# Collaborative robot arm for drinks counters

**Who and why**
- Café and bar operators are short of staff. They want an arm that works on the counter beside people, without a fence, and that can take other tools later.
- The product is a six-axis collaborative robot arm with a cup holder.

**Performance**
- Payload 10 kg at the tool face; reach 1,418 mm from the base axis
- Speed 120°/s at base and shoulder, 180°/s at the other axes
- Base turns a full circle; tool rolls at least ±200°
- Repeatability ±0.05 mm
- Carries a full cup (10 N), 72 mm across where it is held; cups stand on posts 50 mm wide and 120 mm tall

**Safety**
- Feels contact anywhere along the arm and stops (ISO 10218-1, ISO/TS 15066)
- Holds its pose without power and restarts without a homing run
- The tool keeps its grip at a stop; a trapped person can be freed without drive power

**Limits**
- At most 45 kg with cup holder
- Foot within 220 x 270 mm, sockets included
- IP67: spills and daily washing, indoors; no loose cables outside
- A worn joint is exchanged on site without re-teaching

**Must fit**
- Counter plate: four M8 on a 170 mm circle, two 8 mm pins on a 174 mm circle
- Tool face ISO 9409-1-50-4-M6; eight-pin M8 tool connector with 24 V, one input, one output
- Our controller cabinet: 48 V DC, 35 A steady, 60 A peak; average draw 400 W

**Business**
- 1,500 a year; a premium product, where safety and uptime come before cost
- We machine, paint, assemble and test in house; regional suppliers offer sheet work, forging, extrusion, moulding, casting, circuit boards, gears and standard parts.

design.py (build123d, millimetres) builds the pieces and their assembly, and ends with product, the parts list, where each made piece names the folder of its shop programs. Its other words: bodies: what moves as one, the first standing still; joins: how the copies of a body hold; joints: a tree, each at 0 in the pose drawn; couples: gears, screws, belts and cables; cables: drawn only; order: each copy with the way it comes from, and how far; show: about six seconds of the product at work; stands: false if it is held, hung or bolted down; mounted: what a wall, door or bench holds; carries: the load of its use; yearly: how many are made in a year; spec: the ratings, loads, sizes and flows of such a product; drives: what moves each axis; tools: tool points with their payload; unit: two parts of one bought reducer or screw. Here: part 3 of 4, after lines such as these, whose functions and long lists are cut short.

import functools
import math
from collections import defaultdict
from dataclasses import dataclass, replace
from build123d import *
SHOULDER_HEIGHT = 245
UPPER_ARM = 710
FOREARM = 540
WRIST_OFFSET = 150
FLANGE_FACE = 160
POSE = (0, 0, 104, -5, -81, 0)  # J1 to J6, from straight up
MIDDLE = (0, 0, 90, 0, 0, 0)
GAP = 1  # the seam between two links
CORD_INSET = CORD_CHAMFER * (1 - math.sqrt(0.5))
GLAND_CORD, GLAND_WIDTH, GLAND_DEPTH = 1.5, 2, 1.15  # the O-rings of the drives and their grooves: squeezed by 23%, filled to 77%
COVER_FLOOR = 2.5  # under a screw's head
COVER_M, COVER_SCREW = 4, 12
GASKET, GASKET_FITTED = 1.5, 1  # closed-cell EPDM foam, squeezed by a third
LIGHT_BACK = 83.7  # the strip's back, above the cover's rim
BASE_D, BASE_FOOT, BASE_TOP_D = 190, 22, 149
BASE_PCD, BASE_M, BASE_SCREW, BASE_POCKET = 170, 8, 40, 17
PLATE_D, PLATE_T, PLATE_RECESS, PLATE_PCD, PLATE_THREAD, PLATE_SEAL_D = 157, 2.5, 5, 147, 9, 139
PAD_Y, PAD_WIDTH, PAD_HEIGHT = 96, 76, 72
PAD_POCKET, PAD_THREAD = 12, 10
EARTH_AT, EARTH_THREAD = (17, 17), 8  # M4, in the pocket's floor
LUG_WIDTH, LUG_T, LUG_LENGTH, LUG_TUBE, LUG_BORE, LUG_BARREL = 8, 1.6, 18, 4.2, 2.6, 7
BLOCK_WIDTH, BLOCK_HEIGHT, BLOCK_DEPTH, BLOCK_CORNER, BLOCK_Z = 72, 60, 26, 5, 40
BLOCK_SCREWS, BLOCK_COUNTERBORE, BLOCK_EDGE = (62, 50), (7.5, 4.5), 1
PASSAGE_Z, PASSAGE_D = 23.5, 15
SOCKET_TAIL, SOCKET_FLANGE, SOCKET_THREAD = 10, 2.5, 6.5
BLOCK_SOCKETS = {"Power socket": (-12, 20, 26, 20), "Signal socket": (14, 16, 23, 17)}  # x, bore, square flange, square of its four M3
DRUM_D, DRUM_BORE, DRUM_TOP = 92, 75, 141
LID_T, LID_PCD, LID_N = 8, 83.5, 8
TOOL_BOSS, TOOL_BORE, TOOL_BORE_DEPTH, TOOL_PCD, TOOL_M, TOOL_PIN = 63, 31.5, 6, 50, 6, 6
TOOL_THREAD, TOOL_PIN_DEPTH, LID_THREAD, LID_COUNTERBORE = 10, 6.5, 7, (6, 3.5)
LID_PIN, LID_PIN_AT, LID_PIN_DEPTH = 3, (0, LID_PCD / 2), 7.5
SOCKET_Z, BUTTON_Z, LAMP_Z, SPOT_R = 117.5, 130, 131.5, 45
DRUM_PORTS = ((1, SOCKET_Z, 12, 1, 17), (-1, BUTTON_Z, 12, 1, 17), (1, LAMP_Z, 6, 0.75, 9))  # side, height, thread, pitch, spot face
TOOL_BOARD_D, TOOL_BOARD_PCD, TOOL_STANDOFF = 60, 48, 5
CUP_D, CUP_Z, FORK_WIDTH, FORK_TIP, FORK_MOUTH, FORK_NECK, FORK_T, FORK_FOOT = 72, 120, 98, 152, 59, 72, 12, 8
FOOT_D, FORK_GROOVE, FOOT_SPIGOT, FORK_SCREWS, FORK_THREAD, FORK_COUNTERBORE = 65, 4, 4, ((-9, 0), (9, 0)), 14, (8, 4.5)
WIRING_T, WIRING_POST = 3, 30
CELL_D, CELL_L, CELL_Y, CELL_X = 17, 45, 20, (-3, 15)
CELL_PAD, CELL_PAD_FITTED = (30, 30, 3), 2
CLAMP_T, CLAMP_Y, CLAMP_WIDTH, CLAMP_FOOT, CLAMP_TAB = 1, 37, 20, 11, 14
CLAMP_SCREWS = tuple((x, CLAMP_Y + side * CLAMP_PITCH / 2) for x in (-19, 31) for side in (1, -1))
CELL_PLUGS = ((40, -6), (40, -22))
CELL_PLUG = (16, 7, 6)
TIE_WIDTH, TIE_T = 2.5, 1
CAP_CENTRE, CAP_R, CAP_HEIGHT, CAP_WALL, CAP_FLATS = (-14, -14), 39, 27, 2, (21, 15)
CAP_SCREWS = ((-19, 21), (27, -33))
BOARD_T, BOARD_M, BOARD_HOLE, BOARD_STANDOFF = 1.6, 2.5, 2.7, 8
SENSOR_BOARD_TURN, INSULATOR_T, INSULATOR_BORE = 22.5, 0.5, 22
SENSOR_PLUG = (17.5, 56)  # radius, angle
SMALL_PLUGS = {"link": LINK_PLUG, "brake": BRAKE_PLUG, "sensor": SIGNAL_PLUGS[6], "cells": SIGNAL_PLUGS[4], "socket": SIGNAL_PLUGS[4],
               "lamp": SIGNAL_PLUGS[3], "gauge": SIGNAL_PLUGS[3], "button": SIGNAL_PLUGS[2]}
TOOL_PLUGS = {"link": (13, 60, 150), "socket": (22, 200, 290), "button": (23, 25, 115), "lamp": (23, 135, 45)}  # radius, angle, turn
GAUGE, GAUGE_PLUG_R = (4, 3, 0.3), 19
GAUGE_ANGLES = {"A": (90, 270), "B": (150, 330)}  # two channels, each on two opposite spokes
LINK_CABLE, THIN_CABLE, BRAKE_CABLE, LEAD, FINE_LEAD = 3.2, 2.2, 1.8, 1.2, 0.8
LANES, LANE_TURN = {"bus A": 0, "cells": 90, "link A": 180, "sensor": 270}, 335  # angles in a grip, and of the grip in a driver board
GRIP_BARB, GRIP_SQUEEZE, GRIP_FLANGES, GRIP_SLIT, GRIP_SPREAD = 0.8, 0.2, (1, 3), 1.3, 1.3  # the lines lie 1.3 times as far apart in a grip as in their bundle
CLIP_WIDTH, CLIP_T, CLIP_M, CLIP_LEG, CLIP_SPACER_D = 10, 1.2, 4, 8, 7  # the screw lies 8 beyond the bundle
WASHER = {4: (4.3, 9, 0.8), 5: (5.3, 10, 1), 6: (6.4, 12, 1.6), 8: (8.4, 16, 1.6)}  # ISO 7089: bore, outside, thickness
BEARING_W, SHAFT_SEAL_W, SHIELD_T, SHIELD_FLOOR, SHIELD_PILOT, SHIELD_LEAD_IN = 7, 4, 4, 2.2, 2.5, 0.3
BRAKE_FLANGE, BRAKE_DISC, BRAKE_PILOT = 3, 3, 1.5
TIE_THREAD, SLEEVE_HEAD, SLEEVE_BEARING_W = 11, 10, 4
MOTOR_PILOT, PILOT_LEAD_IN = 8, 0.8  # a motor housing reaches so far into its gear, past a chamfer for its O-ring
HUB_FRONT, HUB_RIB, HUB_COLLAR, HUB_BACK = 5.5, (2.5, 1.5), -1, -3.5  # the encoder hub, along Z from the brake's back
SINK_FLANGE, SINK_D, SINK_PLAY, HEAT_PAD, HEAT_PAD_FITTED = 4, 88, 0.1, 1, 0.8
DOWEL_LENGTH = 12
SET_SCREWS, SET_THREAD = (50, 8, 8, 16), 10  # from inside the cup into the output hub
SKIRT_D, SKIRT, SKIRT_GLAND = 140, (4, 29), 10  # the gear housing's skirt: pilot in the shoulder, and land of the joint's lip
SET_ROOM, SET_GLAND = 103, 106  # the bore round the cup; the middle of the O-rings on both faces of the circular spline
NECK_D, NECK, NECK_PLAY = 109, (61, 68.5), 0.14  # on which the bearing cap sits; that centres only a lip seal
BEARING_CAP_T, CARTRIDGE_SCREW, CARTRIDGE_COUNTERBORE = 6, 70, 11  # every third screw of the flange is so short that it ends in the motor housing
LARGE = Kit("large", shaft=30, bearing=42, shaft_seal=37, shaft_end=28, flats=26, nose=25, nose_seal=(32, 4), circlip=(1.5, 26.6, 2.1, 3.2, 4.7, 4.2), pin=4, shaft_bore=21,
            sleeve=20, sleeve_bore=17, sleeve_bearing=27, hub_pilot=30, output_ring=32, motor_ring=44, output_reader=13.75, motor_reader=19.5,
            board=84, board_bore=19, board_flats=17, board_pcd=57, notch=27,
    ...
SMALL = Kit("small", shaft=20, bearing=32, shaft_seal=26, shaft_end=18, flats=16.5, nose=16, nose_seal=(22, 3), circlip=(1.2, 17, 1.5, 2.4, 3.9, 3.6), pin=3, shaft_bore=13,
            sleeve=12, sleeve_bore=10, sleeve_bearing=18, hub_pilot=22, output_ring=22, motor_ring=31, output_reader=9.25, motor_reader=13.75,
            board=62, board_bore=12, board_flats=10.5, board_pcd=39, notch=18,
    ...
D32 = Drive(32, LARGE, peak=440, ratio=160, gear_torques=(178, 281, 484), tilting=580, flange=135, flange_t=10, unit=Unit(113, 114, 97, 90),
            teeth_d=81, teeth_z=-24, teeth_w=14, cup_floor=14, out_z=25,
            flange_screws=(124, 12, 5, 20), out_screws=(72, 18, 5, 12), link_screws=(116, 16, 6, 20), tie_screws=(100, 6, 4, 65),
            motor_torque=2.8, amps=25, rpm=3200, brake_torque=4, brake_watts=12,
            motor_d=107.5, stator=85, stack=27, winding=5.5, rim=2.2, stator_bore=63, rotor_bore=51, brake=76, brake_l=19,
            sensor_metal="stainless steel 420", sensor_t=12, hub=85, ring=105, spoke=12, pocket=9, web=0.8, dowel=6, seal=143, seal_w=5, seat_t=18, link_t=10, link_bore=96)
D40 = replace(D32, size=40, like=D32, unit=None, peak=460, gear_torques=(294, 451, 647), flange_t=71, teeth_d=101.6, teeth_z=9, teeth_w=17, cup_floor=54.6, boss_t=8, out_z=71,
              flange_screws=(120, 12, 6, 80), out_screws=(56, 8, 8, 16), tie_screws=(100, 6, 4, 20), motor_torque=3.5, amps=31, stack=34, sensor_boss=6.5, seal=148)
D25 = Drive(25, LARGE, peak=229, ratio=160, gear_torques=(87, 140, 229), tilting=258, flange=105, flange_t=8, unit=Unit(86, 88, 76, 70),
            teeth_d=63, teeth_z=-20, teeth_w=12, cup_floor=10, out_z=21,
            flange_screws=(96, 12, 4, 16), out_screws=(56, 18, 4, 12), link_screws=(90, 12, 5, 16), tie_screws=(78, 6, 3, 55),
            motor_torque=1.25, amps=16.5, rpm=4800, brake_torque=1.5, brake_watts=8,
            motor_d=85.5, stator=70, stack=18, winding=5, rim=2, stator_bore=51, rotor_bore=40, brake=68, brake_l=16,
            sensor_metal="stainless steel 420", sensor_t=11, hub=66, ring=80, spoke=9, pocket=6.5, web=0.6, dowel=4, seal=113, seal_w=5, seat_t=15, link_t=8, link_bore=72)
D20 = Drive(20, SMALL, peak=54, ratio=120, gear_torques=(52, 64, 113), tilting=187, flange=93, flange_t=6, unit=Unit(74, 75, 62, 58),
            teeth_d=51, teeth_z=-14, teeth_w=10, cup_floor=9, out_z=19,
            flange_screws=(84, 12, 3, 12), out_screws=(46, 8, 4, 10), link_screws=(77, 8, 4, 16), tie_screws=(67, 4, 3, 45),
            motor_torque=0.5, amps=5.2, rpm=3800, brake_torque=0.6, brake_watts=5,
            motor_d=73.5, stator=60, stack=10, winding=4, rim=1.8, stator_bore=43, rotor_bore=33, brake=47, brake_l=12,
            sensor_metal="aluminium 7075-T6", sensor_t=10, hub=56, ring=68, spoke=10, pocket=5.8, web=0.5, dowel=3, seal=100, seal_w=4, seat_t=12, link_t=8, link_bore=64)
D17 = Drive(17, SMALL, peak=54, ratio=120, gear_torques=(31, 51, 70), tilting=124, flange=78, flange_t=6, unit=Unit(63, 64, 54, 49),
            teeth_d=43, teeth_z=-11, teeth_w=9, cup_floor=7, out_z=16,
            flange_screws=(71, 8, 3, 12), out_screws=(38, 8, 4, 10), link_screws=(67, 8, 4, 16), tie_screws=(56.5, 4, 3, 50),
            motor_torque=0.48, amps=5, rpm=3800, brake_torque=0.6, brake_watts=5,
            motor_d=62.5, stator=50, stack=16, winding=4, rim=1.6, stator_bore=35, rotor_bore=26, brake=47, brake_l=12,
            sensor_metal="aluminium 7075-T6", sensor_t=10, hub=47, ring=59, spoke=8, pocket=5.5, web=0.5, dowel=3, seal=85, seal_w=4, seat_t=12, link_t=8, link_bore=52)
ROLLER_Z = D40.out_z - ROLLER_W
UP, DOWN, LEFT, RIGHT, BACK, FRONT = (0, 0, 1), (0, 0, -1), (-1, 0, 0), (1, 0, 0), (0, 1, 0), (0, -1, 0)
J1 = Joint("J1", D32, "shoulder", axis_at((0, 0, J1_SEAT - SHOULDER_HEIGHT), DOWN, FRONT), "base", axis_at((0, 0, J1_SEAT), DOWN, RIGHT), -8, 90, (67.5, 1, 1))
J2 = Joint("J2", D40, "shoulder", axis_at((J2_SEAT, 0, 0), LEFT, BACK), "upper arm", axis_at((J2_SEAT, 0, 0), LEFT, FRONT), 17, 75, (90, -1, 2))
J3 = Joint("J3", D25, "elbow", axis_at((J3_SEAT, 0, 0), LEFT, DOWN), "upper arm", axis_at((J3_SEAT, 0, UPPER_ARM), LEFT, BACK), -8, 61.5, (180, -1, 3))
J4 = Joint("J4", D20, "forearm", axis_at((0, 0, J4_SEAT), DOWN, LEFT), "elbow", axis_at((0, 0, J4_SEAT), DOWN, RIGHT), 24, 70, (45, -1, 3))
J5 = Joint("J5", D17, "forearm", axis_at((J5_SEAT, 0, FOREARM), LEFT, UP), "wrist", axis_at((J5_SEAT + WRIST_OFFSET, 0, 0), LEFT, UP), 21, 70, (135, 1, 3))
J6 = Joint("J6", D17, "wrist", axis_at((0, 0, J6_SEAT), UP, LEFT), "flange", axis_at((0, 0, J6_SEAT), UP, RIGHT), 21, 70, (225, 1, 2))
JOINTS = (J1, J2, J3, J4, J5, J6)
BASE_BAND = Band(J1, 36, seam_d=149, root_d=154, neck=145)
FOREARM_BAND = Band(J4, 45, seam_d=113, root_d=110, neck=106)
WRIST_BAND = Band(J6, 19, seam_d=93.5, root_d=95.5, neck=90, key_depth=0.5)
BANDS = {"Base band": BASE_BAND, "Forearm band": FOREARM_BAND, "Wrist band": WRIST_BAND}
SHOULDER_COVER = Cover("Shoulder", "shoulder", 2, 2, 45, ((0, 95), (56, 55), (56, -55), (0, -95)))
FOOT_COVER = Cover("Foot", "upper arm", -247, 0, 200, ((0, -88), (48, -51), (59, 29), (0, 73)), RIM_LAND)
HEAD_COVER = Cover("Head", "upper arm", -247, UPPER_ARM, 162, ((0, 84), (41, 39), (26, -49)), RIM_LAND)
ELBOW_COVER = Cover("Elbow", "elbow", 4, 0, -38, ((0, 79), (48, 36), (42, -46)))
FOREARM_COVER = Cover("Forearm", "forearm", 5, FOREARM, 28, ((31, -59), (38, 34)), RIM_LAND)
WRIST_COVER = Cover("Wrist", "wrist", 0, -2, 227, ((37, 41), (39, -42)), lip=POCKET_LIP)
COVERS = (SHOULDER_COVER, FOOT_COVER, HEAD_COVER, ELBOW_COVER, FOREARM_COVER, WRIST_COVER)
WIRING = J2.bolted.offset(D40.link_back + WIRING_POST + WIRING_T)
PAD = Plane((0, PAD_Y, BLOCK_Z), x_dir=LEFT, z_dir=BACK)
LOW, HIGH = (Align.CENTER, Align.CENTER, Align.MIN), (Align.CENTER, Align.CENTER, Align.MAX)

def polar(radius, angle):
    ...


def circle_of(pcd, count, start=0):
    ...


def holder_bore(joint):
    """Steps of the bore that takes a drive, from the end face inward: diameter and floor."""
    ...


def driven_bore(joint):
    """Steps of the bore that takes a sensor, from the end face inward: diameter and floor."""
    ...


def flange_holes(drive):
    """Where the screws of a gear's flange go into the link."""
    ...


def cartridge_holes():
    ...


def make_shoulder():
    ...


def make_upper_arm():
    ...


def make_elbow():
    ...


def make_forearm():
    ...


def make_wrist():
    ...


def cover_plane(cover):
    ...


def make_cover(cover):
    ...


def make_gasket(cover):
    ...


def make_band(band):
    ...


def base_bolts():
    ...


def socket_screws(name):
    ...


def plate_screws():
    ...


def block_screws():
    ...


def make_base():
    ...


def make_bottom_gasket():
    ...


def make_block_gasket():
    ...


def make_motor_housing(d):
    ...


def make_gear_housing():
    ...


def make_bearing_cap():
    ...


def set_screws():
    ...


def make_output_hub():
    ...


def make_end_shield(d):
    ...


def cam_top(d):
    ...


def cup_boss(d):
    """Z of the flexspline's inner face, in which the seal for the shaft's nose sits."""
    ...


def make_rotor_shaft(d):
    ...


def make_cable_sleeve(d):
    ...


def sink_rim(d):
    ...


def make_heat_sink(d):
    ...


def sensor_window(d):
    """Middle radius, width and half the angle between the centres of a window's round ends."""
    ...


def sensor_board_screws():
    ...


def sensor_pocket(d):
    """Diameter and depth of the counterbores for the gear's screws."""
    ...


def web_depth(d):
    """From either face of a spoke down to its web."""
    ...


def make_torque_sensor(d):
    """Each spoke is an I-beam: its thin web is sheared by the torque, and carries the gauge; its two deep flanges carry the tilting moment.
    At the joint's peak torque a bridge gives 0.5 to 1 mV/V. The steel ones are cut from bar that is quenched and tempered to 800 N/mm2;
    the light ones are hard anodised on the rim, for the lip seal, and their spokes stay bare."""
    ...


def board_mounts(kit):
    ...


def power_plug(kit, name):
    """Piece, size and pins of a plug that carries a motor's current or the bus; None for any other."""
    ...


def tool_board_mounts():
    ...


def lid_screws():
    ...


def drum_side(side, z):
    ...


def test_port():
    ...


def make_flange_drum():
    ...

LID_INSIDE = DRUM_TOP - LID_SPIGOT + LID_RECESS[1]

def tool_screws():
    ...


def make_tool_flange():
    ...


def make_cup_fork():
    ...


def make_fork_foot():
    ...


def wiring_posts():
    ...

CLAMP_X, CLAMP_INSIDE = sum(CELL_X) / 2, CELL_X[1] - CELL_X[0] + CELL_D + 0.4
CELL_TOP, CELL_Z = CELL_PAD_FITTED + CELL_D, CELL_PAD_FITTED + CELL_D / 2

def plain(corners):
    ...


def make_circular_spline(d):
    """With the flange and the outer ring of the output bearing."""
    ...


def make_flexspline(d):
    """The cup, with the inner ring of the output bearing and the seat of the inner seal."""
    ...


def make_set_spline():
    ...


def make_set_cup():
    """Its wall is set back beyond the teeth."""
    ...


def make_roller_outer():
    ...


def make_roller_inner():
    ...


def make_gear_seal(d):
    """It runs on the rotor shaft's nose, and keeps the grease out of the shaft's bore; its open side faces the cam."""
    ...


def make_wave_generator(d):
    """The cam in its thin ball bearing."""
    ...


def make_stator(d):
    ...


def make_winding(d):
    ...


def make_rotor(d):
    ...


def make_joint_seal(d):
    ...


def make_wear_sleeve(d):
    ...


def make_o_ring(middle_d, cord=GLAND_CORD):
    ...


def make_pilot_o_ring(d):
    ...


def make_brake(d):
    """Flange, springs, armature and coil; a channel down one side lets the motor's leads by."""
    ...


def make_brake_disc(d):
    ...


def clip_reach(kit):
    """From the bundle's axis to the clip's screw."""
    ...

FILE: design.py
def make_cell():
    return plain([(0, 0), (8, 0), (8, 0.6), (CELL_D, 0.6, 0.6), (CELL_D, CELL_L, 0.6), (0, CELL_L)])


def make_cell_pad():
    with BuildPart() as pad:
        Box(*CELL_PAD, align=LOW)
    return pad.part


def make_cell_plug():
    with BuildPart() as plug:
        Box(*CELL_PLUG, align=LOW)
        chamfer(plug.edges().filter_by(Axis.Y).group_by(Axis.Z)[-1], 1)
    return plug.part


def make_cable_tie():
    width, height = CELL_PLUG[1], CELL_PLUG[2] + WIRING_T
    with BuildPart() as tie:
        with BuildSketch(Plane.YZ):
            with Locations((0, height / 2 - WIRING_T)):
                RectangleRounded(width + 2 * TIE_T, height + 2 * TIE_T, TIE_T)
                Rectangle(width, height, mode=Mode.SUBTRACT)
        extrude(amount=TIE_WIDTH / 2, both=True)
        with Locations((0, 0, CELL_PLUG[2])):
            Box(4.5, 4.5, 3.5, align=LOW)
    return tie.part


# ---------------------------------------------------------------- where each copy goes, and in which order

# The base is bolted onto a steel plate in the counter, which isn't drawn; z = 0 lies at the bolts' tips, under that plate's face
FRAME = {"base": Pos(0, 0, BASE_SCREW - BASE_FOOT - WASHER[BASE_M][2])}
FRAME["shoulder"] = FRAME["base"] * Pos(0, 0, SHOULDER_HEIGHT) * Rot(0, 0, POSE[0])
FRAME["upper arm"] = FRAME["shoulder"] * Rot(POSE[1], 0, 0)
FRAME["elbow"] = FRAME["upper arm"] * Pos(0, 0, UPPER_ARM) * Rot(POSE[2], 0, 0)
FRAME["forearm"] = FRAME["elbow"] * Rot(0, 0, POSE[3])
FRAME["wrist"] = FRAME["forearm"] * Pos(-WRIST_OFFSET, 0, FOREARM) * Rot(POSE[4], 0, 0)
FRAME["flange"] = FRAME["wrist"] * Rot(0, 0, POSE[5])
FLIP = Rot(180, 0, 0)

places = defaultdict(list)
bodies = defaultdict(list, base=[])
joins = []


def put(piece, body, at, spots=((0, 0),), z=0.0, turn=Location()):
    """Places a copy at each spot of a frame, and gives the copies' names."""
    names = []
    for x, y in spots:
        places[piece].append(at * Pos(x, y, z) * turn)
        names.append(f"{piece}-{len(places[piece])}")
    bodies[body] += names
    return names


def join(how, some, to):
    joins.extend([name, to[0], how] for name in some)


def point(at, *xyz):
    return (at * Pos(*xyz)).position


def way(at, *xyz):
    return point(at, *xyz) - at.position


def numbers(vector, digits=4):
    return [round(v, digits) for v in vector]


def step(copies, at, direction, travel):
    return {"put": copies, "from": numbers(way(at, *direction), 6), "travel": travel}


def group(name, steps):
    return {"group": name, "steps": steps}


def screw_name(m, length):
    return f"Screw M{m:g}x{length}"


def screws(ring, body, at, z, start=0.0, turn=Location()):
    pcd, count, m, length = ring
    return put(screw_name(m, length), body, at, circle_of(pcd, count, start), z, turn)


def held(j):
    return FRAME[j.holder] * j.held.location


def bolted(j):
    return FRAME[j.driven] * j.bolted.location


def driver_frame(j):
    """On the driver board's underside; its parts face away from the motor."""
    return held(j) * Pos(0, 0, j.drive.brake_back - BOARD_STANDOFF) * FLIP


def sensor_frame(j):
    return bolted(j) * Pos(0, 0, j.drive.sensor_face - 1)


def plug_piece(kit, name):
    return (power_plug(kit, name) or SMALL_PLUGS[name.split()[0]])[0]


def plug_height(kit, name):
    plug = power_plug(kit, name)
    return (plug[1] if plug else SMALL_PLUGS[name.split()[0]][2])[2]


def gauge_angles():
    return [a for pair in GAUGE_ANGLES.values() for a in pair]


def joint_axis(j):
    """J1, J4 and J6 count about +Z of their links, the others about +X."""
    return way(FRAME[j.holder], *(UP if abs(j.held.z_dir.Z) > 0.5 else RIGHT))


def parent_and_child(j):
    return tuple(sorted((j.holder, j.driven), key=list(FRAME).index))


motors, gears, driver_boards = {}, {}, {}


def grip_at_driver(j):
    grip = put(f"Cable grip {j.drive.kit.name}", j.holder, driver_frame(j) * Rot(0, 0, LANE_TURN))
    join("snap", grip, driver_boards[j])
    return step(grip, held(j), DOWN, 130)

def build_set(spline, cup, inner_seal):
    """J2's gear, from its component set: the output hub onto the cup, the bearing between housing and cap, then cup and circular spline from behind."""
    d, at, out, fixed, driven = D40, held(J2), bolted(J2), J2.holder, J2.driven
    ahead, behind = (lambda copies, travel, to=to: step(copies, at, to, travel) for to in (UP, DOWN))
    housing, cap, hub = put("Gear housing", fixed, at), put("Bearing cap", fixed, at), put("Output hub", driven, out)
    bearing = put("Output bearing outer ring", fixed, at, z=ROLLER_Z) + put("Output bearing inner ring", driven, out, z=ROLLER_Z)
    seal = put(f"Joint seal {D17.size}", fixed, at, z=d.out_z + BEARING_CAP_T, turn=FLIP)
    join("glue", cup + bearing[1:], hub), join("press", inner_seal, cup), join("press", seal, cap)
    return hub, [group("J2 cup", [{"put": cup}, ahead(hub, 20), behind(inner_seal, 50), behind(put(screw_name(*SET_SCREWS[2:]), driven, out, set_screws(), cup_boss(d), FLIP), 60)]),
                 group("J2 cap", [{"put": cap}, ahead(seal, 20)]),
                 group("J2 gear", [{"put": housing}, ahead(bearing, 20), ahead(put("Neck O-ring", fixed, at, z=sum(NECK) / 2), 20), ahead(["@J2 cap"], 20), behind(["@J2 cup"], 80),
                                   behind(put("Spline O-ring", fixed, at, z=d.teeth_z + d.teeth_w + GLAND_DEPTH / 2), 30), behind(spline, 30)])]


def build_drive(j):
    """One drive, built aside: motor, gear, brake, encoder rings and driver board. Both bearings are pressed on the shaft before it goes into the housing.
    Wave generator and circlip go on the motor's shaft in the open; the greased cam is then turned slowly as it enters the cup."""
    d, k, at, out, fixed, rotor = j.drive, j.drive.kit, held(j), bolted(j), j.holder, f"{j.name} rotor"
    own = lambda piece, body, frame=at: put(f"{piece} {d.size}", body, frame)
    twin = lambda piece, body: put(f"{piece} {d.twin.size}", body, at, z=d.motor_back - d.twin.motor_back)
    shared = lambda piece, body, z, frame=at: put(f"{piece} {k.name}", body, frame, z=z)
    ahead, behind = (lambda copies, travel=110, to=to: step(copies, at, to, travel) for to in (UP, DOWN))
    spline, cup, cam, circlip = own("Circular spline", fixed), own("Flexspline", j.driven, out), own("Wave generator", rotor), shared("Circlip", rotor, cam_top(d))
    inner_seal = own("Gear seal", j.driven, out * Pos(0, 0, cup_boss(d) + k.nose_seal[1]) * FLIP)
    housing, stator, winding = (own(piece, fixed) for piece in ("Motor housing", "Stator", "Winding"))
    shaft, magnets, shield, disc, brake = own("Rotor shaft", rotor), own("Rotor", rotor), twin("End shield", fixed), twin("Brake disc", rotor), twin("Brake", fixed)
    seal = shared("Shaft seal", fixed, d.seal_floor - SHAFT_SEAL_W)
    front, rear = (shared("Bearing outer ring", fixed, z - BEARING_W) + shared("Bearing inner ring", rotor, z - BEARING_W) for z in (d.front_bearing, d.rear_bearing))
    if d.unit:
        output, building, gear, closing = cup, [], spline + cup + inner_seal, []
        o_ring = own("Pilot O-ring", fixed, at * Pos(0, 0, d.gear_back + MOTOR_PILOT / 2))
    else:
        (output, building), gear = build_set(spline, cup, inner_seal), ["@J2 gear"]
        o_ring = put("Spline O-ring", fixed, at, z=d.gear_back - GLAND_DEPTH / 2)
        closing = [ahead(put(screw_name(d.flange_screws[2], CARTRIDGE_SCREW), fixed, at, cartridge_holes(), d.flange_t), 80)]
    cooling = []
    if d.cooled:
        sink, pad = twin("Heat sink", fixed), put("Heat pad", fixed, at, z=sink_rim(d) - HEAT_PAD)
        join("glue", pad, sink)
        cooling = [behind(sink, 40), behind(pad, 20)]
    ties = screws(d.tie_screws, fixed, at, d.motor_back - BRAKE_FLANGE - SINK_FLANGE * d.cooled, d.tie_turn, FLIP)
    sleeve, hub, seat = own("Cable sleeve", j.driven, out), shared("Encoder hub", rotor, d.brake_back), d.brake_back + HUB_RIB[1] - SLEEVE_BEARING_W
    support = shared("Sleeve bearing outer ring", rotor, seat) + shared("Sleeve bearing inner ring", j.driven, seat, out)
    motor_ring, output_ring = shared("Motor encoder ring", rotor, d.brake_back), shared("Output encoder ring", j.driven, d.brake_back, out)
    posts = put("Board standoff", fixed, driver_frame(j), board_mounts(k), -BOARD_STANDOFF)
    board = driver_boards[j] = shared("Driver board", fixed, 0, driver_frame(j))
    plugs = [put(plug_piece(k, name), fixed, driver_frame(j) * Rot(0, 0, angle), [(radius, 0)], BOARD_T, Rot(0, 0, 90))[0] for name, radius, angle in k.plugs]
    board_screws = put(screw_name(BOARD_M, 6), fixed, driver_frame(j), board_mounts(k), BOARD_T)
    join("glue", stator, housing), join("glue", magnets + hub + cam, shaft), join("glue", front[:1], housing), join("glue", rear[:1], shield)
    join("glue", motor_ring + support[:1], hub), join("glue", output_ring + support[1:], sleeve), join("glue", sleeve, output)
    join("press", seal, housing), join("press", front[1:] + rear[1:], shaft), join("snap", circlip, shaft), join("solder", plugs, board)
    motors[j.name], gears[j.name] = stator + magnets, cam + cup
    return [*building, group(f"{j.name} shaft", [{"put": shaft}, behind(magnets), ahead(front, 70), behind(rear)]),
            group(f"{j.name} motor", [{"put": housing}, behind(seal), behind(stator + winding), behind([f"@{j.name} shaft"], 130), behind(shield),
                                      ahead(o_ring, 50), ahead(cam, 50), ahead(circlip, 40)]),
            group(f"{j.name} hub", [{"put": hub}, behind(support, 20), behind(motor_ring, 20)]),
            group(f"{j.name} board", [{"put": board}, behind(plugs, 30)]),
            group(f"{j.name} drive", [{"put": gear}, behind([f"@{j.name} motor"], 60), *closing, behind(brake + disc, 40), *cooling, behind(ties),
                                      behind([f"@{j.name} hub"], 30), ahead(sleeve, 170), behind(output_ring, 20), behind(posts, 20),
                                      behind([f"@{j.name} board"], 20), behind(board_screws, 30), *([] if j is J2 else [grip_at_driver(j)])])]


def fit_drive(j):
    """Diamond pin, wear sleeve or seal, and the drive, into the holder; then sensor and sensor board.
    The pilot centres the drive, and the pin only clocks it: a keyed punch presses it in with its lands square to the radius.
    Each sensor comes with its gauges bonded and calibrated with its board; soft silicone fills their pockets, and keeps the leads off the edges.
    The gauges' plugs let the board come off for the gear's screws."""
    d, at, out, size = j.drive, held(j), bolted(j), j.drive.size
    ahead = lambda copies, travel=50: step(copies, at, UP, travel)
    flange_pin = put(f"Diamond pin {d.kit.pin}", j.holder, at, [d.flange_pin], turn=Rot(0, 0, d.flange_turn))
    drive = [ahead(flange_pin), ahead([f"@{j.name} drive"], 150), ahead(put(screw_name(*d.flange_screws[2:]), j.holder, at, flange_holes(d), d.flange_t), 90)]
    if d.unit:
        sealing = put(f"Joint seal {size}", j.holder, at, z=holder_bore(j)[0][1]) if j.seam > 0 else put(f"Wear sleeve {size}", j.holder, at, z=j.seam - GAP / 2)
        join("press", sealing, [link_copy(j.holder)])
    else:
        sealing = put("Skirt O-ring", j.holder, at, z=SKIRT_GLAND)
    steps = [*drive, ahead(sealing)] if d.kit is SMALL else [ahead(sealing), *drive]
    sensor = put(f"Torque sensor {size}", j.driven, out)
    gauges = [put("Strain gauge", j.driven, sensor_frame(j) * Rot(0, 0, a), [(sensor_window(d)[0], 0)], -web_depth(d))[0] for a in gauge_angles()]
    dowel = put(f"Dowel {d.dowel}", j.driven, out, [(d.link_screws[0] / 2, 0)], d.sensor_face - DOWEL_LENGTH / 2)
    output_pin = put(f"Dowel {d.kit.pin}", j.driven, out, [d.output_pin], d.out_z - DOWEL_LENGTH / 2)
    film = put("Sensor insulator", j.driven, sensor_frame(j))
    board, bushing = (put(piece, j.driven, sensor_frame(j), z=INSULATOR_T) for piece in ("Sensor board", "Bushing"))
    plugs = [put(SMALL_PLUGS[name][0], j.driven, sensor_frame(j) * Rot(0, 0, angle), [(radius, 0)], INSULATOR_T + BOARD_T, Rot(0, 0, 90))[0]
             for name, radius, angle in [("sensor", *SENSOR_PLUG), *[("gauge", GAUGE_PLUG_R, a) for a in gauge_angles()]]]
    join("press", flange_pin, [link_copy(j.holder)]), join("glue", gauges, sensor), join("press", dowel + output_pin, sensor), join("solder", plugs, board), join("snap", bushing, board)
    ring = [ahead(put("Sensor O-ring" + f" {size}" * (d is not D17), j.driven, out, z=d.sensor_face - GLAND_DEPTH / 2))] if d.kit is SMALL else []
    return steps + [group(f"{j.name} sensor", [{"put": sensor}, ahead(gauges), ahead(dowel), step(output_pin, at, DOWN, 20), *ring]), ahead([f"@{j.name} sensor"]),
                    ahead(screws(d.out_screws, j.driven, out, d.sensor_face - 1 - sensor_pocket(d)[1])),
                    group(f"{j.name} sensor board", [{"put": board}, ahead(plugs), ahead(bushing)]), ahead(film), ahead([f"@{j.name} sensor board"]),
                    ahead(put(screw_name(BOARD_M, 6), j.driven, sensor_frame(j), sensor_board_screws(), INSULATOR_T + BOARD_T))]


def link_copy(link):
    return "Flange drum-1" if link == "flange" else f"{link.capitalize()}-1"


def seal_driven(j):
    """The lip seal in the mouth of a link that reaches over its drive."""
    seal = put(f"Joint seal {j.drive.size}", j.driven, bolted(j), z=driven_bore(j)[0][1], turn=FLIP)
    join("press", seal, [link_copy(j.driven)])
    return step(seal, bolted(j), DOWN, 20)


def link_screw_name(d):
    return "Washer screw M{}x{}".format(*d.link_screws[2:]) if d.washer else screw_name(*d.link_screws[2:])


def bolt_link(j):
    d = j.drive
    return step(put(link_screw_name(d), j.driven, bolted(j), circle_of(*d.link_screws[:2], d.link_turn), d.link_back + d.washer), bolted(j), UP, 150)


def clip_lines(j):
    """With the joint in the middle of its travel, where the lines lie untwisted in the sleeve, their loop is laid and clipped to the driven flange."""
    d, k, at = j.drive, j.drive.kit, bolted(j) * Rot(0, 0, j.slack[0]) * Pos(j.drive.clip_r, 0, j.drive.link_back)
    _, spacer, length, _ = k.clip
    stack = ((f"Clip spacer {k.name}", 0), (f"Cable clip {k.name}", spacer), (f"Washer screw M{CLIP_M}x{length}", spacer + 2 * CLIP_T + WASHER[CLIP_M][2]))
    return [step(put(piece, j.driven, at, z=z), at, UP, 150 if d.kit is LARGE else 30) for piece, z in stack]


def bolt_upper_arm():
    """The two screws on each side pass the rim of the opening a little further in."""
    ring, at = bolt_link(J2), bolted(J2)
    spots = dict(zip(ring["put"], circle_of(*D40.link_screws[:2], D40.link_turn)))
    steps = []
    for side in (1, -1):
        pair = sorted(spots, key=lambda name: side * spots[name][0])[-2:]
        ring["put"] = [name for name in ring["put"] if name not in pair]
        steps.append({"put": pair, "path": [numbers(way(at, *move)) for move in ((0, 0, D40.link_screws[3] - 1), (-5 * side, 0, 0), (0, 0, ring["travel"]))]})
    return [*steps, ring]


def snap_band(name):
    j = BANDS[name].joint
    band = put(name, j.holder, FRAME[j.holder] * BANDS[name].plane.location)
    join("snap", band, [link_copy(j.holder)])
    return step(band, held(j), UP, 70)


def close(cover):
    at = FRAME[cover.link] * cover.seat.location
    top = at * Pos(0, 0, GASKET_FITTED)
    shell, limiters = put(f"{cover.name} cover", cover.link, top), put("Limiter", cover.link, at, cover.screws)
    steps = [{"put": shell}, step(limiters, at, DOWN, 20)]
    join("press", limiters, shell)
    if cover is SHOULDER_COVER:
        lens, strip = put("Light lens", cover.link, top), put("Light strip", cover.link, top)
        join("glue", lens, shell), join("glue", strip, lens)
        steps += [step(lens, at, DOWN, 100), step(strip, at, DOWN, 100)]
    return [group(f"{cover.name} lid", steps), step(put(f"{cover.name} gasket", cover.link, at), at, UP, 90), step([f"@{cover.name} lid"], at, UP, 90),
            step(put(screw_name(COVER_M, COVER_SCREW), cover.link, top, cover.screws, COVER_FLOOR), at, UP, 50)]


def close_base():
    """The sockets are screwed to the block on the bench. It hangs beside the base, on the lines' half turn of slack, while the contacts click in and the earth lug is screwed down."""
    under, pad = FRAME["base"] * Pos(0, 0, PLATE_RECESS) * FLIP, FRAME["base"] * PAD.location
    top, out = pad * Pos(0, 0, BLOCK_DEPTH), lambda copies, travel=30: step(copies, pad, UP, travel)
    block = [{"put": put("Connector block", "base", pad)}]
    for name, (x, *_) in BLOCK_SOCKETS.items():
        block += [out(put(name, "base", top, [(x, 0)])), out(put(screw_name(3, 8), "base", top, socket_screws(name), SOCKET_FLANGE))]
    return [group("connector block", block), out(put("Earth lug", "base", pad, [EARTH_AT], -PAD_POCKET, Rot(0, 0, -90))),
            out(put(screw_name(4, 8), "base", pad, [EARTH_AT], LUG_T - PAD_POCKET)), out(put("Block gasket", "base", pad)), out(["@connector block"]),
            out(put(screw_name(4, 30), "base", top, block_screws(), -BLOCK_COUNTERBORE[1]), 40), *clip_lines(J1),
            step(put("Bottom gasket", "base", under, z=-GASKET_FITTED), under, UP, 20), step(put("Bottom plate", "base", under), under, UP, 20),
            step(put("Button screw M4x10", "base", under, plate_screws(), PLATE_T), under, UP, 20)]


def fill_foot():
    """J3's lines come down the arm, through the grommet and through J2's sleeve; the plate hangs on them until J2's grip and clip are in."""
    at, arm = FRAME["upper arm"] * WIRING.location, "upper arm"
    out = lambda copies: step(copies, at, UP, 70)
    plate, plugs, ties = put("Wiring plate", arm, at), put("Cell plug", arm, at, CELL_PLUGS), put("Cable tie", arm, at, CELL_PLUGS)
    cells, clamp = put("Backup cell", arm, at, [(x, CELL_Y) for x in CELL_X], CELL_Z, Rot(-90, 0, 0)), put("Cell clamp", arm, at)
    for tie, plug in zip(ties, plugs):
        join("tie", [tie], plate), join("tie", [tie], [plug])
    pad = put("Cell pad", arm, at, [(CLAMP_X, CELL_Y + CELL_L / 2)])
    grommet = put("Grommet", arm, at)
    join("glue", pad, plate), join("snap", grommet, plate)
    return [grip_at_driver(J2), *clip_lines(J2), step(put("Plate standoff", arm, at, wiring_posts(), -WIRING_T - WIRING_POST), at, UP, 100),
            group("wiring plate", [{"put": plate}, out(grommet), out(pad), out(plugs), {"put": ties, "in_place": "tied"}]), out(["@wiring plate"]),
            out(put(screw_name(4, 8), arm, at, wiring_posts())), out(put("Cable cap", arm, at)), out(put(screw_name(3, 5), arm, at, CAP_SCREWS, CAP_WALL)),
            out(cells), out(clamp), out(put(screw_name(3, 5), arm, at, CLAMP_SCREWS, CLAMP_T))]


TOOL_BOARD = FRAME["flange"] * Pos(0, 0, LID_INSIDE - TOOL_STANDOFF) * FLIP


def close_flange():
    """The lid is held beside the drum, on the loops of its four leads, while they are plugged in."""
    at, face, body = FRAME["flange"], FRAME["flange"] * Pos(0, 0, FLANGE_FACE), "flange"
    ahead, behind = (lambda copies, to=to: step(copies, at, to, 40) for to in (UP, DOWN))
    ports = [step(put(piece, body, at * drum_side(*port[:2]).location), at, (port[0], 0, 0), 20) for piece, port in zip(("Tool socket", "Wrist button", "Tool lamp"), DRUM_PORTS)]
    ports.append(step(put("Test port screw", body, at * test_port().location, z=-0.2), at, test_port().z_dir, 20))
    board = put("Tool board", body, TOOL_BOARD)
    plugs = [put(plug_piece(SMALL, name), body, TOOL_BOARD, [polar(radius, angle)], BOARD_T, Rot(0, 0, turn))[0] for name, (radius, angle, turn) in TOOL_PLUGS.items()]
    lid, pin = put("Tool flange", body, at), put("Dowel 6", body, at, [(0, TOOL_PCD / 2)], FLANGE_FACE - DOWEL_LENGTH / 2)
    lid_pin, foot = put(f"Dowel {LID_PIN}", body, at, [LID_PIN_AT], DRUM_TOP - LID_PIN_DEPTH), put("Fork foot", body, face)
    join("solder", plugs, board), join("press", pin, foot), join("press", lid_pin, [link_copy(body)])
    return [*ports, ahead(lid_pin), group("tool board", [{"put": board}, behind(plugs)]),
            group("tool flange", [{"put": lid}, behind(put("Flange O-ring", body, at, z=DRUM_TOP - CORD_INSET)),
                                  behind(put("Tool board standoff", body, TOOL_BOARD, tool_board_mounts(), -TOOL_STANDOFF)), behind(["@tool board"]),
                                  behind(put(screw_name(BOARD_M, 5), body, TOOL_BOARD, tool_board_mounts(), BOARD_T))]),
            ahead(["@tool flange"]), ahead(put(screw_name(3, 10), body, at, lid_screws(), DRUM_TOP + LID_T - LID_COUNTERBORE[1])),
            group("cup holder", [{"put": foot}, behind(pin), ahead(put("Cup fork", body, face)),
                                 behind(put(screw_name(4, 16), body, face, FORK_SCREWS, FORK_COUNTERBORE[1] - FOOT_SPIGOT, FLIP))]),
            ahead(["@cup holder"]), ahead(put(screw_name(TOOL_M, 16), body, at, tool_screws(), FLANGE_FACE + FORK_FOOT))]


def link(name):
    return put(link_copy(name)[:-2], name, FRAME[name])


# The screws of drives and links are of class 12.9, set with thread locker, and tightened to what the T6 castings bear: M3 1.6 N m, M4 3.8, M5 7.5, M6 13.
# In J2's steel hub and sensor, the M8 take 37 N m, and carry 690 N m by friction. All others have a locking patch. The base's bolts take 30 N m.
# Each line is threaded with bare crimp contacts at its free end, which then click into their plug's housing. It lies in its sleeve before that joint's grip
# and clip go in, and is plugged before the opening over its plug is shut. The order has no step for the lines
# In service, five driver boards are reached through a cover. J4's comes out with its drive, once the forearm is undone with an L-key through the elbow's cover.
# A worn drive is exchanged whole: its encoder rings are bonded and calibrated with it, on a bench that holds it by the dowel holes of its flange and its output,
# and that zero is kept on its board. Three pins (link to gear, gear to sensor, sensor to link) carry it to the arm, and the arrowheads at each seam check it.
# A ring gives the angle within one of its pole pairs. Their count is kept on battery, and also written to flash whenever the brakes close.
# If it is lost all the same, the arrowheads show the pole pair, and the lines the turn: they are untwisted only in the middle one.
base_washers = put("Base washer", "base", FRAME["base"], base_bolts(), BASE_FOOT)
base_bolt_copies = put("Base bolt", "base", FRAME["base"], base_bolts(), BASE_FOOT + WASHER[BASE_M][2])
order = [
    *[s for j in JOINTS for s in build_drive(j)],
    group("base", [{"put": link("base")}, seal_driven(J1)]),
    group("upper arm", [{"put": link("upper arm")}, seal_driven(J2), seal_driven(J3)]),
    group("forearm", [{"put": link("forearm")}, snap_band("Forearm band"), *fit_drive(J4), step(link("elbow"), held(J4), UP, 30), bolt_link(J4), *clip_lines(J4), *fit_drive(J3)]),
    group("shoulder", [{"put": link("shoulder")}, snap_band("Base band"), *fit_drive(J1), step(["@base"], held(J1), UP, 70), bolt_link(J1), *close_base()]),
    {"put": ["@shoulder"]},
    *[{"put": [copy], "path": [[0, 0, BASE_SCREW + 10], numbers((2 * x, 2 * y, 0))]} for copy, (x, y) in zip(base_washers + base_bolt_copies, 2 * base_bolts())],
    *fit_drive(J2), step(["@upper arm"], held(J2), UP, 90), *bolt_upper_arm(),
    step(["@forearm"], held(J3), DOWN, 70), bolt_link(J3), *clip_lines(J3),
    *fit_drive(J5), step(link("wrist"), held(J5), UP, 30), bolt_link(J5), *clip_lines(J5),
    snap_band("Wrist band"), *fit_drive(J6), step(link("flange"), held(J6), UP, 30), bolt_link(J6), *clip_lines(J6), *close_flange(),
    *fill_foot(), *[s for cover in COVERS for s in close(cover)],
]


# ---------------------------------------------------------------- cables

def cable(diameter, colour, corners):
    """A cable along straight runs between corners (body, point), bent to a little over three diameters at each, or to the corner's own radius.
    Two bends that want more than the run between them share it."""
    points = [corner[1] for corner in corners]
    runs = [(b - a).normalized() for a, b in zip(points, points[1:])]
    wanted = [0, *[max([3.1 * diameter, *c[2:]]) * math.tan(math.radians(a.get_angle(b)) / 2) for c, a, b in zip(corners[1:], runs, runs[1:])], 0]
    shares = [(b - a).length / max((b - a).length, u + v) for a, b, u, v in zip(points, points[1:], wanted, wanted[1:])]
    through = [(corners[0][0], points[0], runs[0])]
    for k, (body, p, *_) in enumerate(corners[1:-1]):
        reach = wanted[k + 1] * min(shares[k:k + 2])
        for q, heading in ((p - runs[k] * reach, runs[k]), (p + runs[k + 1] * reach, runs[k + 1])):
            if (q - through[-1][1]).dot(heading) > 0.5:
                through.append((body, q, heading))
    if (points[-1] - through[-1][1]).dot(runs[-1]) < 0.5:
        through.pop()
    through.append((corners[-1][0], points[-1], runs[-1]))
    return {"d": diameter, "finish": f"{colour} rubber", "through": [[body, numbers(p, 2), numbers(heading)] for body, p, heading in through]}


def two_leads(link, corners):
    """Red and black, side by side."""
    return [cable(FINE_LEAD, colour, [(body, p + way(FRAME[link], 0, side, side) * 0.55 * FINE_LEAD) for body, p in corners]) for colour, side in (("red", 1), ("black", -1))]


def on(link, *points):
    return [(link, point(FRAME[link], *p)) for p in points]


def over_plug(j, name, diameter):
    """The corner over a plug of a driver board, then the plug."""
    k = j.drive.kit
    top = BOARD_T + plug_height(k, name)
    return [(j.holder, point(driver_frame(j), *polar(*k.plug(name)), z)) for z in (top + 3.1 * diameter, top)]


def loop_point(j, x, y, z=0):
    """In the plane of a joint's slack loop: x toward its clip, y the way in which the lines run through that, z away from the drive."""
    d, (angle, sense, _), (bore, spacer, *_) = j.drive, j.slack, j.drive.kit.clip
    return point(bolted(j) * Rot(0, 0, angle), x, sense * y, d.link_back + spacer + CLIP_T + bore / 2 + z)


def by_loop(j, *points):
    return [(j.driven, loop_point(j, *p)) for p in points]


def through_joint(j, name, run, *onward):
    """A line from its plug on the driver board through the grip and the sleeve, round the slack loop and through the clip; it keeps its place in the bundle
    for a run beyond that, and along the onward corners."""
    d, k, board, axis = j.drive, j.drive.kit, driver_frame(j), way(held(j), *UP)
    diameter, radius = k.line(name)
    lane, top = polar(GRIP_SPREAD * radius, LANES[name] + LANE_TURN), BOARD_T + plug_height(k, name) + 3.1 * diameter
    corners = [*over_plug(j, name, diameter)[::-1], *[(j.holder, point(board, *lane, z)) for z in (top, -BOARD_STANDOFF)]]
    n = JOINTS.index(j)
    twist = (POSE[n] - MIDDLE[n]) * (1 if parent_and_child(j)[0] == j.holder else -1)
    count = 1 + abs(twist) // 30
    for share in [(m + 1) / count for m in range(count)]:
        aside = (way(board, *lane, 0) / GRIP_SPREAD).rotate(Axis((0, 0, 0), joint_axis(j)), share * twist)
        corners.append((j.driven, point(held(j), 0, 0, d.brake_back + share * (d.out_z - SLEEVE_HEAD - d.brake_back)) + aside))
    wide, clip, quarters = 2 * k.bend, d.clip_r - clip_reach(k), j.slack[2]
    spiral = [(0, 0), (wide, 0), (wide, max(wide, clip)), (-clip, max(wide, clip)), (-clip, -clip)][:quarters + 2]
    middle = [loop_point(j, *p) for p in (*[Vector(p).rotate(Axis.Z, -90 * quarters) for p in spiral], (clip, run), *onward)]
    before = axis
    for p, q in zip(middle, middle[1:]):
        after = (q - p).normalized()
        about, angle = before.cross(after).normalized(), before.get_angle(after)
        inward = aside.dot(about.cross(before))
        corners.append((j.driven, p + aside - before * (inward * math.tan(math.radians(angle) / 2)), k.bend - inward))
        aside, before = aside.rotate(Axis((0, 0, 0), about), angle), after
    return [*corners, (j.driven, middle[-1] + aside)]


def past_clip(j, name):
    """A line through a joint, and on along its own way."""
    run, *corners = WAYS[f"{name.split()[0]} {j.name}"]
    return through_joint(j, name, run) + by_loop(j, *corners)


# The corners of the lines' ways. Those named for a joint begin with the run beyond its clip, and lie in the frame of its loop; those of the cap in that of the wiring plate; the others in that of their link
WAYS = {
    "sensor J1": (64, (38, 23, -13), (28, 10, -12)),
    "sensor J2": (31, (45, 65, 7), (33, 37, 4)),
    "sensor J3": (20, (13, 23, -7), (5, 20, -8)),
    "sensor J4": (6, (18, 20, 0), (14, 1, 16)),
    "sensor J5": (10, (44, 21, 29), (11, -10, 4)),
    "sensor J6": (6, (9, -14, 9), (-6, -9, 3)),
    "cells J2": (13, (30, 32, 4), (6, 48, 4)),
    "bus J3": (6, (24, 74, 33)),
    "link J3": (14, (15, 102, 30)),
    "bus J4": (7, (52, 35, 35)),
    "link J4": (9, (28, 22, 8)),
    "bus J5": (11, (11, 21, 10), (-4, 57, 20)),
    "link J5": (12, (14, 27, 6), (1, 66, 19)),
    "link J6": (37, (-2, 27, 4), (-60, 2, 0), (-13, 1, -10)),
    "bus pocket": ((4, 88, 24), (9, 103, 34)),
    "link pocket": ((-3, 81, 25), (-11, 104, 36)),
    "bus shoulder": ((23, -7, 15),),
    "link shoulder": ((-14, 21, -35), (6, -2, -26)),
    "bus cap": ((11, 2, -20), (-5, 0, 10), (-34, 5, 5), (-52, 121, 9)),
    "link cap": ((7, -4, -10), (-12, -4, 13), (-34, 4, 16), (-31, 63, 8)),
    "bus upper arm": ((-231, 10, 316),),
    "link upper arm": ((-212, 6, 360),),
    "bus forearm": ((31, -5, 403), (47, 4, 507)),
    "link forearm": ((34, 10, 382), (40, 10, 479)),
    "light": ((0, -1, 78), (-24, 20, 64), (-3, 60, 35), (-20, 16, 46), (-21, -55, 28)),
}
# Ways round the drum: radius, angle, height
DRUM_WAYS = {
    "socket": ((29, 0, 117.5), (25, 30, 121), (36, 75, 127), (36, 115, 126), (32, 150, 113)),
    "button": ((33, 180, 130), (35, 221, 129), (35, 248, 129), (35, 280, 129), (36, 322, 127), (25, 341, 117)),
    "lamp": ((34, 0, 131.5), (33, 35, 132), (35, 75, 132), (35, 115, 132), (35, 151, 131), (30, 172, 128), (33, 217, 124)),
}
# The bundle's own ways beyond a clip, in the frame of that loop: half a turn round the base to the passage, and back to the grommet in the foot.
# At the last corner but one its lines part.
BASE_SLACK = ((-45, 45), (-45, -19, -7), (-65, -27, -7))
FOOT_RETURN = ((0, 45), (0, 15))


def drive_cables(j):
    d, k, board, sensor = j.drive, j.drive.kit, driver_frame(j), sensor_frame(j)

    def lead(name, diameter, colour, x, y, z):
        top = BOARD_T + plug_height(k, name) + 3.1 * diameter
        return cable(diameter, colour, [(j.holder, point(held(j), x, -y, z)), (j.holder, point(board, x, y, top)), *over_plug(j, name, diameter)])

    gauge, plug_top = sensor_window(d)[0] - 1, INSULATOR_T + BOARD_T + plug_height(k, "sensor")
    arch, loop, web = plug_top + 3.1 * THIN_CABLE, plug_top + 3.1 * FINE_LEAD, GAUGE[2] - web_depth(d)
    return [lead("motor", k.motor_cable, "orange", d.lead_r, 0, d.stack_back - d.winding),
            lead("brake", BRAKE_CABLE, "red", k.notch + 2.5, -1 - (k.motor_cable + BRAKE_CABLE) / 2, d.brake_back),
            cable(THIN_CABLE, "grey", [*past_clip(j, "sensor"), *[(j.driven, point(sensor, *polar(*SENSOR_PLUG), z)) for z in (arch, plug_top)]]),
            *[cable(FINE_LEAD, "white", [(j.driven, point(sensor, *polar(r, a), z)) for r, z in ((gauge, web), (gauge, loop), (GAUGE_PLUG_R, loop), (GAUGE_PLUG_R, plug_top))])
              for a in gauge_angles()]]


def in_foot(*points):
    return [("upper arm", point(FRAME["upper arm"] * WIRING.location, *p)) for p in points]


def trunk(line, colour):
    """The bus or the link, from its socket in the base through the joints to the driver board of J6."""
    a, b, bus = f"{line} A", f"{line} B", line == "bus"
    big, small = LARGE.line(a)[0], SMALL.line(a)[0]
    along = lambda link: on(link, *WAYS[f"{line} {link}"])
    socket = (-BLOCK_SOCKETS["Power socket" if bus else "Signal socket"][0], PAD_Y + BLOCK_DEPTH - SOCKET_TAIL, BLOCK_Z)
    ring = D32.clip_r - clip_reach(LARGE)
    foot = through_joint(J2, a, ring, *FOOT_RETURN)[:-1] + in_foot(*WAYS[f"{line} cap"])
    return [cable(big, colour, through_joint(J1, a, ring, *BASE_SLACK)[:-1] + on("base", *WAYS[f"{line} pocket"], socket)),
            cable(big, colour, over_plug(J1, b, big)[::-1] + along("shoulder") + over_plug(J2, b, big)),
            cable(big, colour, foot + along("upper arm") + past_clip(J3, a)[::-1]),
            cable(small, colour, past_clip(J4, a) + over_plug(J3, "wrist" if bus else b, small)),
            cable(small, colour, over_plug(J4, b, small)[::-1] + along("forearm") + over_plug(J5, b, small)),
            cable(small, colour, past_clip(J5, a) + over_plug(J6, b, small))]


def drum_cables():
    """Each goes a part of the way round the drum, so that the lid can be lifted and laid beside it."""
    def to_plug(name, diameter):
        return [("flange", point(TOOL_BOARD, *polar(*TOOL_PLUGS[name][:2]), BOARD_T + plug_height(SMALL, name) + rise)) for rise in (3.1 * diameter, 0)]

    def round_to(name, diameter, port):
        side, z, *_ = port
        return on("flange", (side * (SPOT_R - 9), 0, z), *[(*polar(radius, angle), z) for radius, angle, z in DRUM_WAYS[name]]) + to_plug(name, diameter)

    socket, button, lamp = DRUM_PORTS
    return [cable(LINK_CABLE, "blue", past_clip(J6, "link A") + to_plug("link", LINK_CABLE)), cable(THIN_CABLE, "grey", round_to("socket", THIN_CABLE, socket)),
            *two_leads("flange", round_to("button", FINE_LEAD, button)), *two_leads("flange", round_to("lamp", FINE_LEAD, lamp))]

def other_cables():
    """The status light's leads lie in a loop under its cover, so that this can be lifted by a hand's breadth and more before they are unplugged."""
    light = FRAME["shoulder"] * cover_plane(SHOULDER_COVER).location
    cells = [cable(LEAD, colour, in_foot((x + shift, CELL_Y, CELL_Z), (x + shift, CELL_Y - 4, CELL_Z + 2), (x + shift + 3, CELL_Y - 4, CAP_HEIGHT + 3), (25, py + 8 + shift, CAP_HEIGHT + 3),
                                       (26, py + shift, 3), (px - CELL_PLUG[0] / 2, py + shift, 3)))
             for x, (px, py) in zip(CELL_X, CELL_PLUGS[::-1]) for colour, shift in (("red", 1), ("black", -1))]
    (px, py), end = CELL_PLUGS[0], CELL_PLUGS[0][0] + CELL_PLUG[0] / 2
    lug_x, lug_y, lug_z = -EARTH_AT[0], PAD_Y - PAD_POCKET + LUG_TUBE / 2 + 0.1, BLOCK_Z + EARTH_AT[1] - LUG_LENGTH + LUG_WIDTH / 2
    earth_x, tail, bight = 5 - BLOCK_SOCKETS["Power socket"][0], PAD_Y + BLOCK_DEPTH - SOCKET_TAIL, PAD_Y + 7
    return [*cells,
            cable(LEAD, "blue", in_foot((end, CELL_PLUGS[1][1], 3), (end + 4, CELL_PLUGS[1][1], 3), (end + 4, py, 3), (end, py, 3))),
            cable(THIN_CABLE, "white", past_clip(J2, "cells") + in_foot((end + 7, py + 1.5, -9 - WIRING_T), (end + 7, py + 1.5, 3), (end, py + 1.5, 3))),
            cable(LUG_BORE, "green", on("base", (earth_x, tail, BLOCK_Z + 2), (earth_x, bight, BLOCK_Z + 2), (earth_x, bight, BLOCK_Z + 20), (lug_x - 3, bight, BLOCK_Z + 20),
                                        (lug_x - 3, bight, PASSAGE_Z), (lug_x, lug_y, PASSAGE_Z), (lug_x, lug_y, lug_z))),
            *two_leads("shoulder", [("shoulder", point(light, *p)) for p in ((0, 0, LIGHT_BACK), *WAYS["light"])] + over_plug(J2, "lamp", THIN_CABLE))]


# Three rails come from the controller's cabinet, which holds the mains supply, their fuses, the braking chopper and the two-channel stop circuit. They meet on no board.
# Bus (black): 48 V, 35 A steady and 60 A peak, within which the controller plans its moves. It feeds the half bridges and nothing else. From two poles each
#   of the power socket, 2 x 4 mm2 run to J1, J2 and J3; from J3's 15 A fuse and wrist plug, 2 x 1 mm2 run on to J4, J5 and J6. The green lead earths the base.
#   Its return is never switched, and is the only ground of the driver boards: no thin core lies beside it. If it breaks, the joints beyond go dead and brake.
# Brake line: 48 V, 1 A, fused at 1.6 A, in two cores of the link. On each driver board a 0.5 A fuse leads from it to the brake's coil, and to nothing else.
# Logic line: 48 V, 0.75 A, fused at 1 A, in one core; it stays on at a stop. On each driver board a 0.5 A fuse and a diode lead from it to a step-down converter:
#   12 V for the gate drivers, and from that 3.3 V, 0.15 A for controller, encoder readers and sensor board. At its end it feeds the tool board, with 0.4 A.
# Tool return: one core, 0.4 A, from the tool board to the cabinet's 0 V. It passes from plug to plug on the driver boards, and touches nothing there.
# Stop button: the axes are slowed along their path for 0.5 s at most; then safety relays open bus and brake line. What a sinking arm generates stays in the bus, and
#   reaches no coil: the springs close all brakes, whatever a board's controller or brake switch does. The tool keeps its grip, and encoders and sensors go on reporting.
# Brake release, to free a person: a hold-to-run switch on the cabinet closes the brake line alone. With no power on the bus, the chosen axis opens its brake
#   and shorts its windings, so that it can be pushed by hand and sinks only slowly.
# Backup: each cell has its own core in the white lead, and its own resistor and diode on J2's board; the blue lead brings the second cell's to the white.
#   From there 3 V runs along the link, and keeps each controller's count of pole pairs.
# Link (blue: CAN high, CAN low, backup, tool return, logic line, brake line twice): from the signal socket through all six driver boards to the tool board.
# Each motor: three half bridges of its driver board, by the orange lead (25 A and 38 A peak on J1, 31 and 40 on J2, 16.5 and 29 on J3, 5.2 and 7.2 on J4 to J6).
#   An amplifier reads each bridge's shunt across its two pads.
# Each brake: 24 V coil, pulsed from the brake line by a switch on that board, by the red lead.
# Each pair of encoder rings: two readers on that board's underside.
# Each torque sensor: two full bridges, by the white leads to two converters on its sensor board; the grey lead goes through the sleeve. Each converter has a
#   thermometer, and the zero is calibrated over temperature. Channel A reports to the driver's controller, channel B by a controller of its own along the link.
#   The cabinet stops the arm if the two differ, or if one is silent.
# Status light: a switch on J2's board, red and black leads. Wrist button, lamp and tool socket: the tool board.
# Of the tool socket's eight poles, four are wired (24 V 0.6 A, return, an output, an input)
# Through a joint, the lines are held only by the grip in the driver board and by the clip on the driven flange, where a wrap of silicone tape makes them fill it.
# Between the two they twist over the sleeve and the loop, whose slack is many times what the twist takes up.
# Each line is a bundle of loose, fine-stranded PTFE cores, drawn as one round cable
cables = [*trunk("bus", "black"), *trunk("link", "blue"), *[c for j in JOINTS for c in drive_cables(j)], *drum_cables(), *other_cables()]


def copies(piece, name):
    return [at * piece for at in places[name]]


if __name__ == "__main__":
    assembly = Compound(children=[
        *copies(make_base(), "Base"),  # Base
        *copies(make_upper_arm(), "Upper arm"),  # Upper arm
        *copies(make_forearm(), "Forearm"),  # Forearm
        *copies(make_band(FOREARM_BAND), "Forearm band"),  # Forearm band
        *copies(make_elbow(), "Elbow"),  # Elbow
        *copies(make_shoulder(), "Shoulder"),  # Shoulder
        *copies(make_band(BASE_BAND), "Base band"),  # Base band
        *copies(make_wrist(), "Wrist"),  # Wrist
        *copies(make_band(WRIST_BAND), "Wrist band"),  # Wrist band
        *copies(make_flange_drum(), "Flange drum"),  # Flange drum
        *copies(make_tool_flange(), "Tool flange"),  # Tool flange
        *copies(make_fork_foot(), "Fork foot"),  # Fork foot
        *copies(make_cup_fork(), "Cup fork"),  # Cup fork
        *copies(make_cover(SHOULDER_COVER), "Shoulder cover"),  # Shoulder cover
        *copies(make_cover(FOOT_COVER), "Foot cover"),  # Foot cover
        *copies(make_cover(HEAD_COVER), "Head cover"),  # Head cover
        *copies(make_cover(ELBOW_COVER), "Elbow cover"),  # Elbow cover
        *copies(make_cover(FOREARM_COVER), "Forearm cover"),  # Forearm cover
        *copies(make_cover(WRIST_COVER), "Wrist cover"),  # Wrist cover
        *copies(make_bottom_gasket(), "Bottom gasket"),  # Bottom gasket
        *copies(make_block_gasket(), "Block gasket"),  # Block gasket
        *copies(make_gasket(SHOULDER_COVER), "Shoulder gasket"),  # Shoulder gasket
        *copies(make_gasket(FOOT_COVER), "Foot gasket"),  # Foot gasket
        *copies(make_gasket(HEAD_COVER), "Head gasket"),  # Head gasket
        *copies(make_gasket(ELBOW_COVER), "Elbow gasket"),  # Elbow gasket
        *copies(make_gasket(FOREARM_COVER), "Forearm gasket"),  # Forearm gasket
        *copies(make_gasket(WRIST_COVER), "Wrist gasket"),  # Wrist gasket
        *copies(make_set_spline(), "Circular spline 40"),  # Circular spline 40
        *copies(make_set_cup(), "Flexspline 40"),  # Flexspline 40
        *copies(make_wave_generator(D40), "Wave generator 40"),  # Wave generator 40
        *copies(make_gear_seal(D40), "Gear seal 40"),  # Gear seal 40
        *copies(make_motor_housing(D40), "Motor housing 40"),  # Motor housing 40
        *copies(make_stator(D40), "Stator 40"),  # Stator 40
        *copies(make_winding(D40), "Winding 40"),  # Winding 40
        *copies(make_rotor_shaft(D40), "Rotor shaft 40"),  # Rotor shaft 40
        *copies(make_rotor(D40), "Rotor 40"),  # Rotor 40
        *copies(make_cable_sleeve(D40), "Cable sleeve 40"),  # Cable sleeve 40
        *copies(make_gear_housing(), "Gear housing"),  # Gear housing
        *copies(make_bearing_cap(), "Bearing cap"),  # Bearing cap
        *copies(make_output_hub(), "Output hub"),  # Output hub
        *copies(make_roller_outer(), "Output bearing outer ring"),  # Output bearing outer ring
        *copies(make_roller_inner(), "Output bearing inner ring"),  # Output bearing inner ring
        *copies(make_joint_seal(D40), "Joint seal 40"),  # Joint seal 40
        *copies(make_torque_sensor(D40), "Torque sensor 40"),  # Torque sensor 40
        *copies(make_o_ring(SET_GLAND), "Spline O-ring"),  # Spline O-ring
        *copies(make_o_ring(NECK_D - GLAND_DEPTH), "Neck O-ring"),  # Neck O-ring
        *copies(make_o_ring(SKIRT_D + GLAND_DEPTH), "Skirt O-ring"),  # Skirt O-ring
        *copies(make_circular_spline(D32), "Circular spline 32"),  # Circular spline 32
        *copies(make_flexspline(D32), "Flexspline 32"),  # Flexspline 32
        *copies(make_wave_generator(D32), "Wave generator 32"),  # Wave generator 32
        *copies(make_gear_seal(D32), "Gear seal 32"),  # Gear seal 32
        *copies(make_motor_housing(D32), "Motor housing 32"),  # Motor housing 32
        *copies(make_pilot_o_ring(D32), "Pilot O-ring 32"),  # Pilot O-ring 32
        *copies(make_stator(D32), "Stator 32"),  # Stator 32
        *copies(make_winding(D32), "Winding 32"),  # Winding 32
        *copies(make_rotor_shaft(D32), "Rotor shaft 32"),  # Rotor shaft 32
        *copies(make_rotor(D32), "Rotor 32"),  # Rotor 32
        *copies(make_cable_sleeve(D32), "Cable sleeve 32"),  # Cable sleeve 32
        *copies(make_end_shield(D32), "End shield 32"),  # End shield 32
        *copies(make_brake_disc(D32), "Brake disc 32"),  # Brake disc 32
        *copies(make_brake(D32), "Brake 32"),  # Brake 32
        *copies(make_joint_seal(D32), "Joint seal 32"),  # Joint seal 32
        *copies(make_torque_sensor(D32), "Torque sensor 32"),  # Torque sensor 32
        *copies(make_wear_sleeve(D32), "Wear sleeve 32"),  # Wear sleeve 32
        *copies(make_heat_sink(D32), "Heat sink 32"),  # Heat sink 32
        *copies(make_circular_spline(D25), "Circular spline 25"),  # Circular spline 25
        *copies(make_flexspline(D25), "Flexspline 25"),  # Flexspline 25
        *copies(make_wave_generator(D25), "Wave generator 25"),  # Wave generator 25
        *copies(make_gear_seal(D25), "Gear seal 25"),  # Gear seal 25
        *copies(make_motor_housing(D25), "Motor housing 25"),  # Motor housing 25
        *copies(make_pilot_o_ring(D25), "Pilot O-ring 25"),  # Pilot O-ring 25
        *copies(make_stator(D25), "Stator 25"),  # Stator 25
        *copies(make_winding(D25), "Winding 25"),  # Winding 25
        *copies(make_rotor_shaft(D25), "Rotor shaft 25"),  # Rotor shaft 25
        *copies(make_rotor(D25), "Rotor 25"),  # Rotor 25
        *copies(make_cable_sleeve(D25), "Cable sleeve 25"),  # Cable sleeve 25
        *copies(make_end_shield(D25), "End shield 25"),  # End shield 25
        *copies(make_brake_disc(D25), "Brake disc 25"),  # Brake disc 25
        *copies(make_brake(D25), "Brake 25"),  # Brake 25
        *copies(make_joint_seal(D25), "Joint seal 25"),  # Joint seal 25
        *copies(make_torque_sensor(D25), "Torque sensor 25"),  # Torque sensor 25
        *copies(make_wear_sleeve(D25), "Wear sleeve 25"),  # Wear sleeve 25
        *copies(make_circular_spline(D20), "Circular spline 20"),  # Circular spline 20
        *copies(make_flexspline(D20), "Flexspline 20"),  # Flexspline 20
        *copies(make_wave_generator(D20), "Wave generator 20"),  # Wave generator 20
        *copies(make_gear_seal(D20), "Gear seal 20"),  # Gear seal 20
        *copies(make_motor_housing(D20), "Motor housing 20"),  # Motor housing 20
        *copies(make_pilot_o_ring(D20), "Pilot O-ring 20"),  # Pilot O-ring 20
        *copies(make_stator(D20), "Stator 20"),  # Stator 20
        *copies(make_winding(D20), "Winding 20"),  # Winding 20
        *copies(make_rotor_shaft(D20), "Rotor shaft 20"),  # Rotor shaft 20
        *copies(make_rotor(D20), "Rotor 20"),  # Rotor 20
        *copies(make_cable_sleeve(D20), "Cable sleeve 20"),  # Cable sleeve 20
        *copies(make_end_shield(D20), "End shield 20"),  # End shield 20
        *copies(make_brake_disc(D20), "Brake disc 20"),  # Brake disc 20
        *copies(make_brake(D20), "Brake 20"),  # Brake 20
        *copies(make_joint_seal(D20), "Joint seal 20"),  # Joint seal 20
        *copies(make_torque_sensor(D20), "Torque sensor 20"),  # Torque sensor 20
        *copies(make_circular_spline(D17), "Circular spline 17"),  # Circular spline 17
        *copies(make_flexspline(D17), "Flexspline 17"),  # Flexspline 17
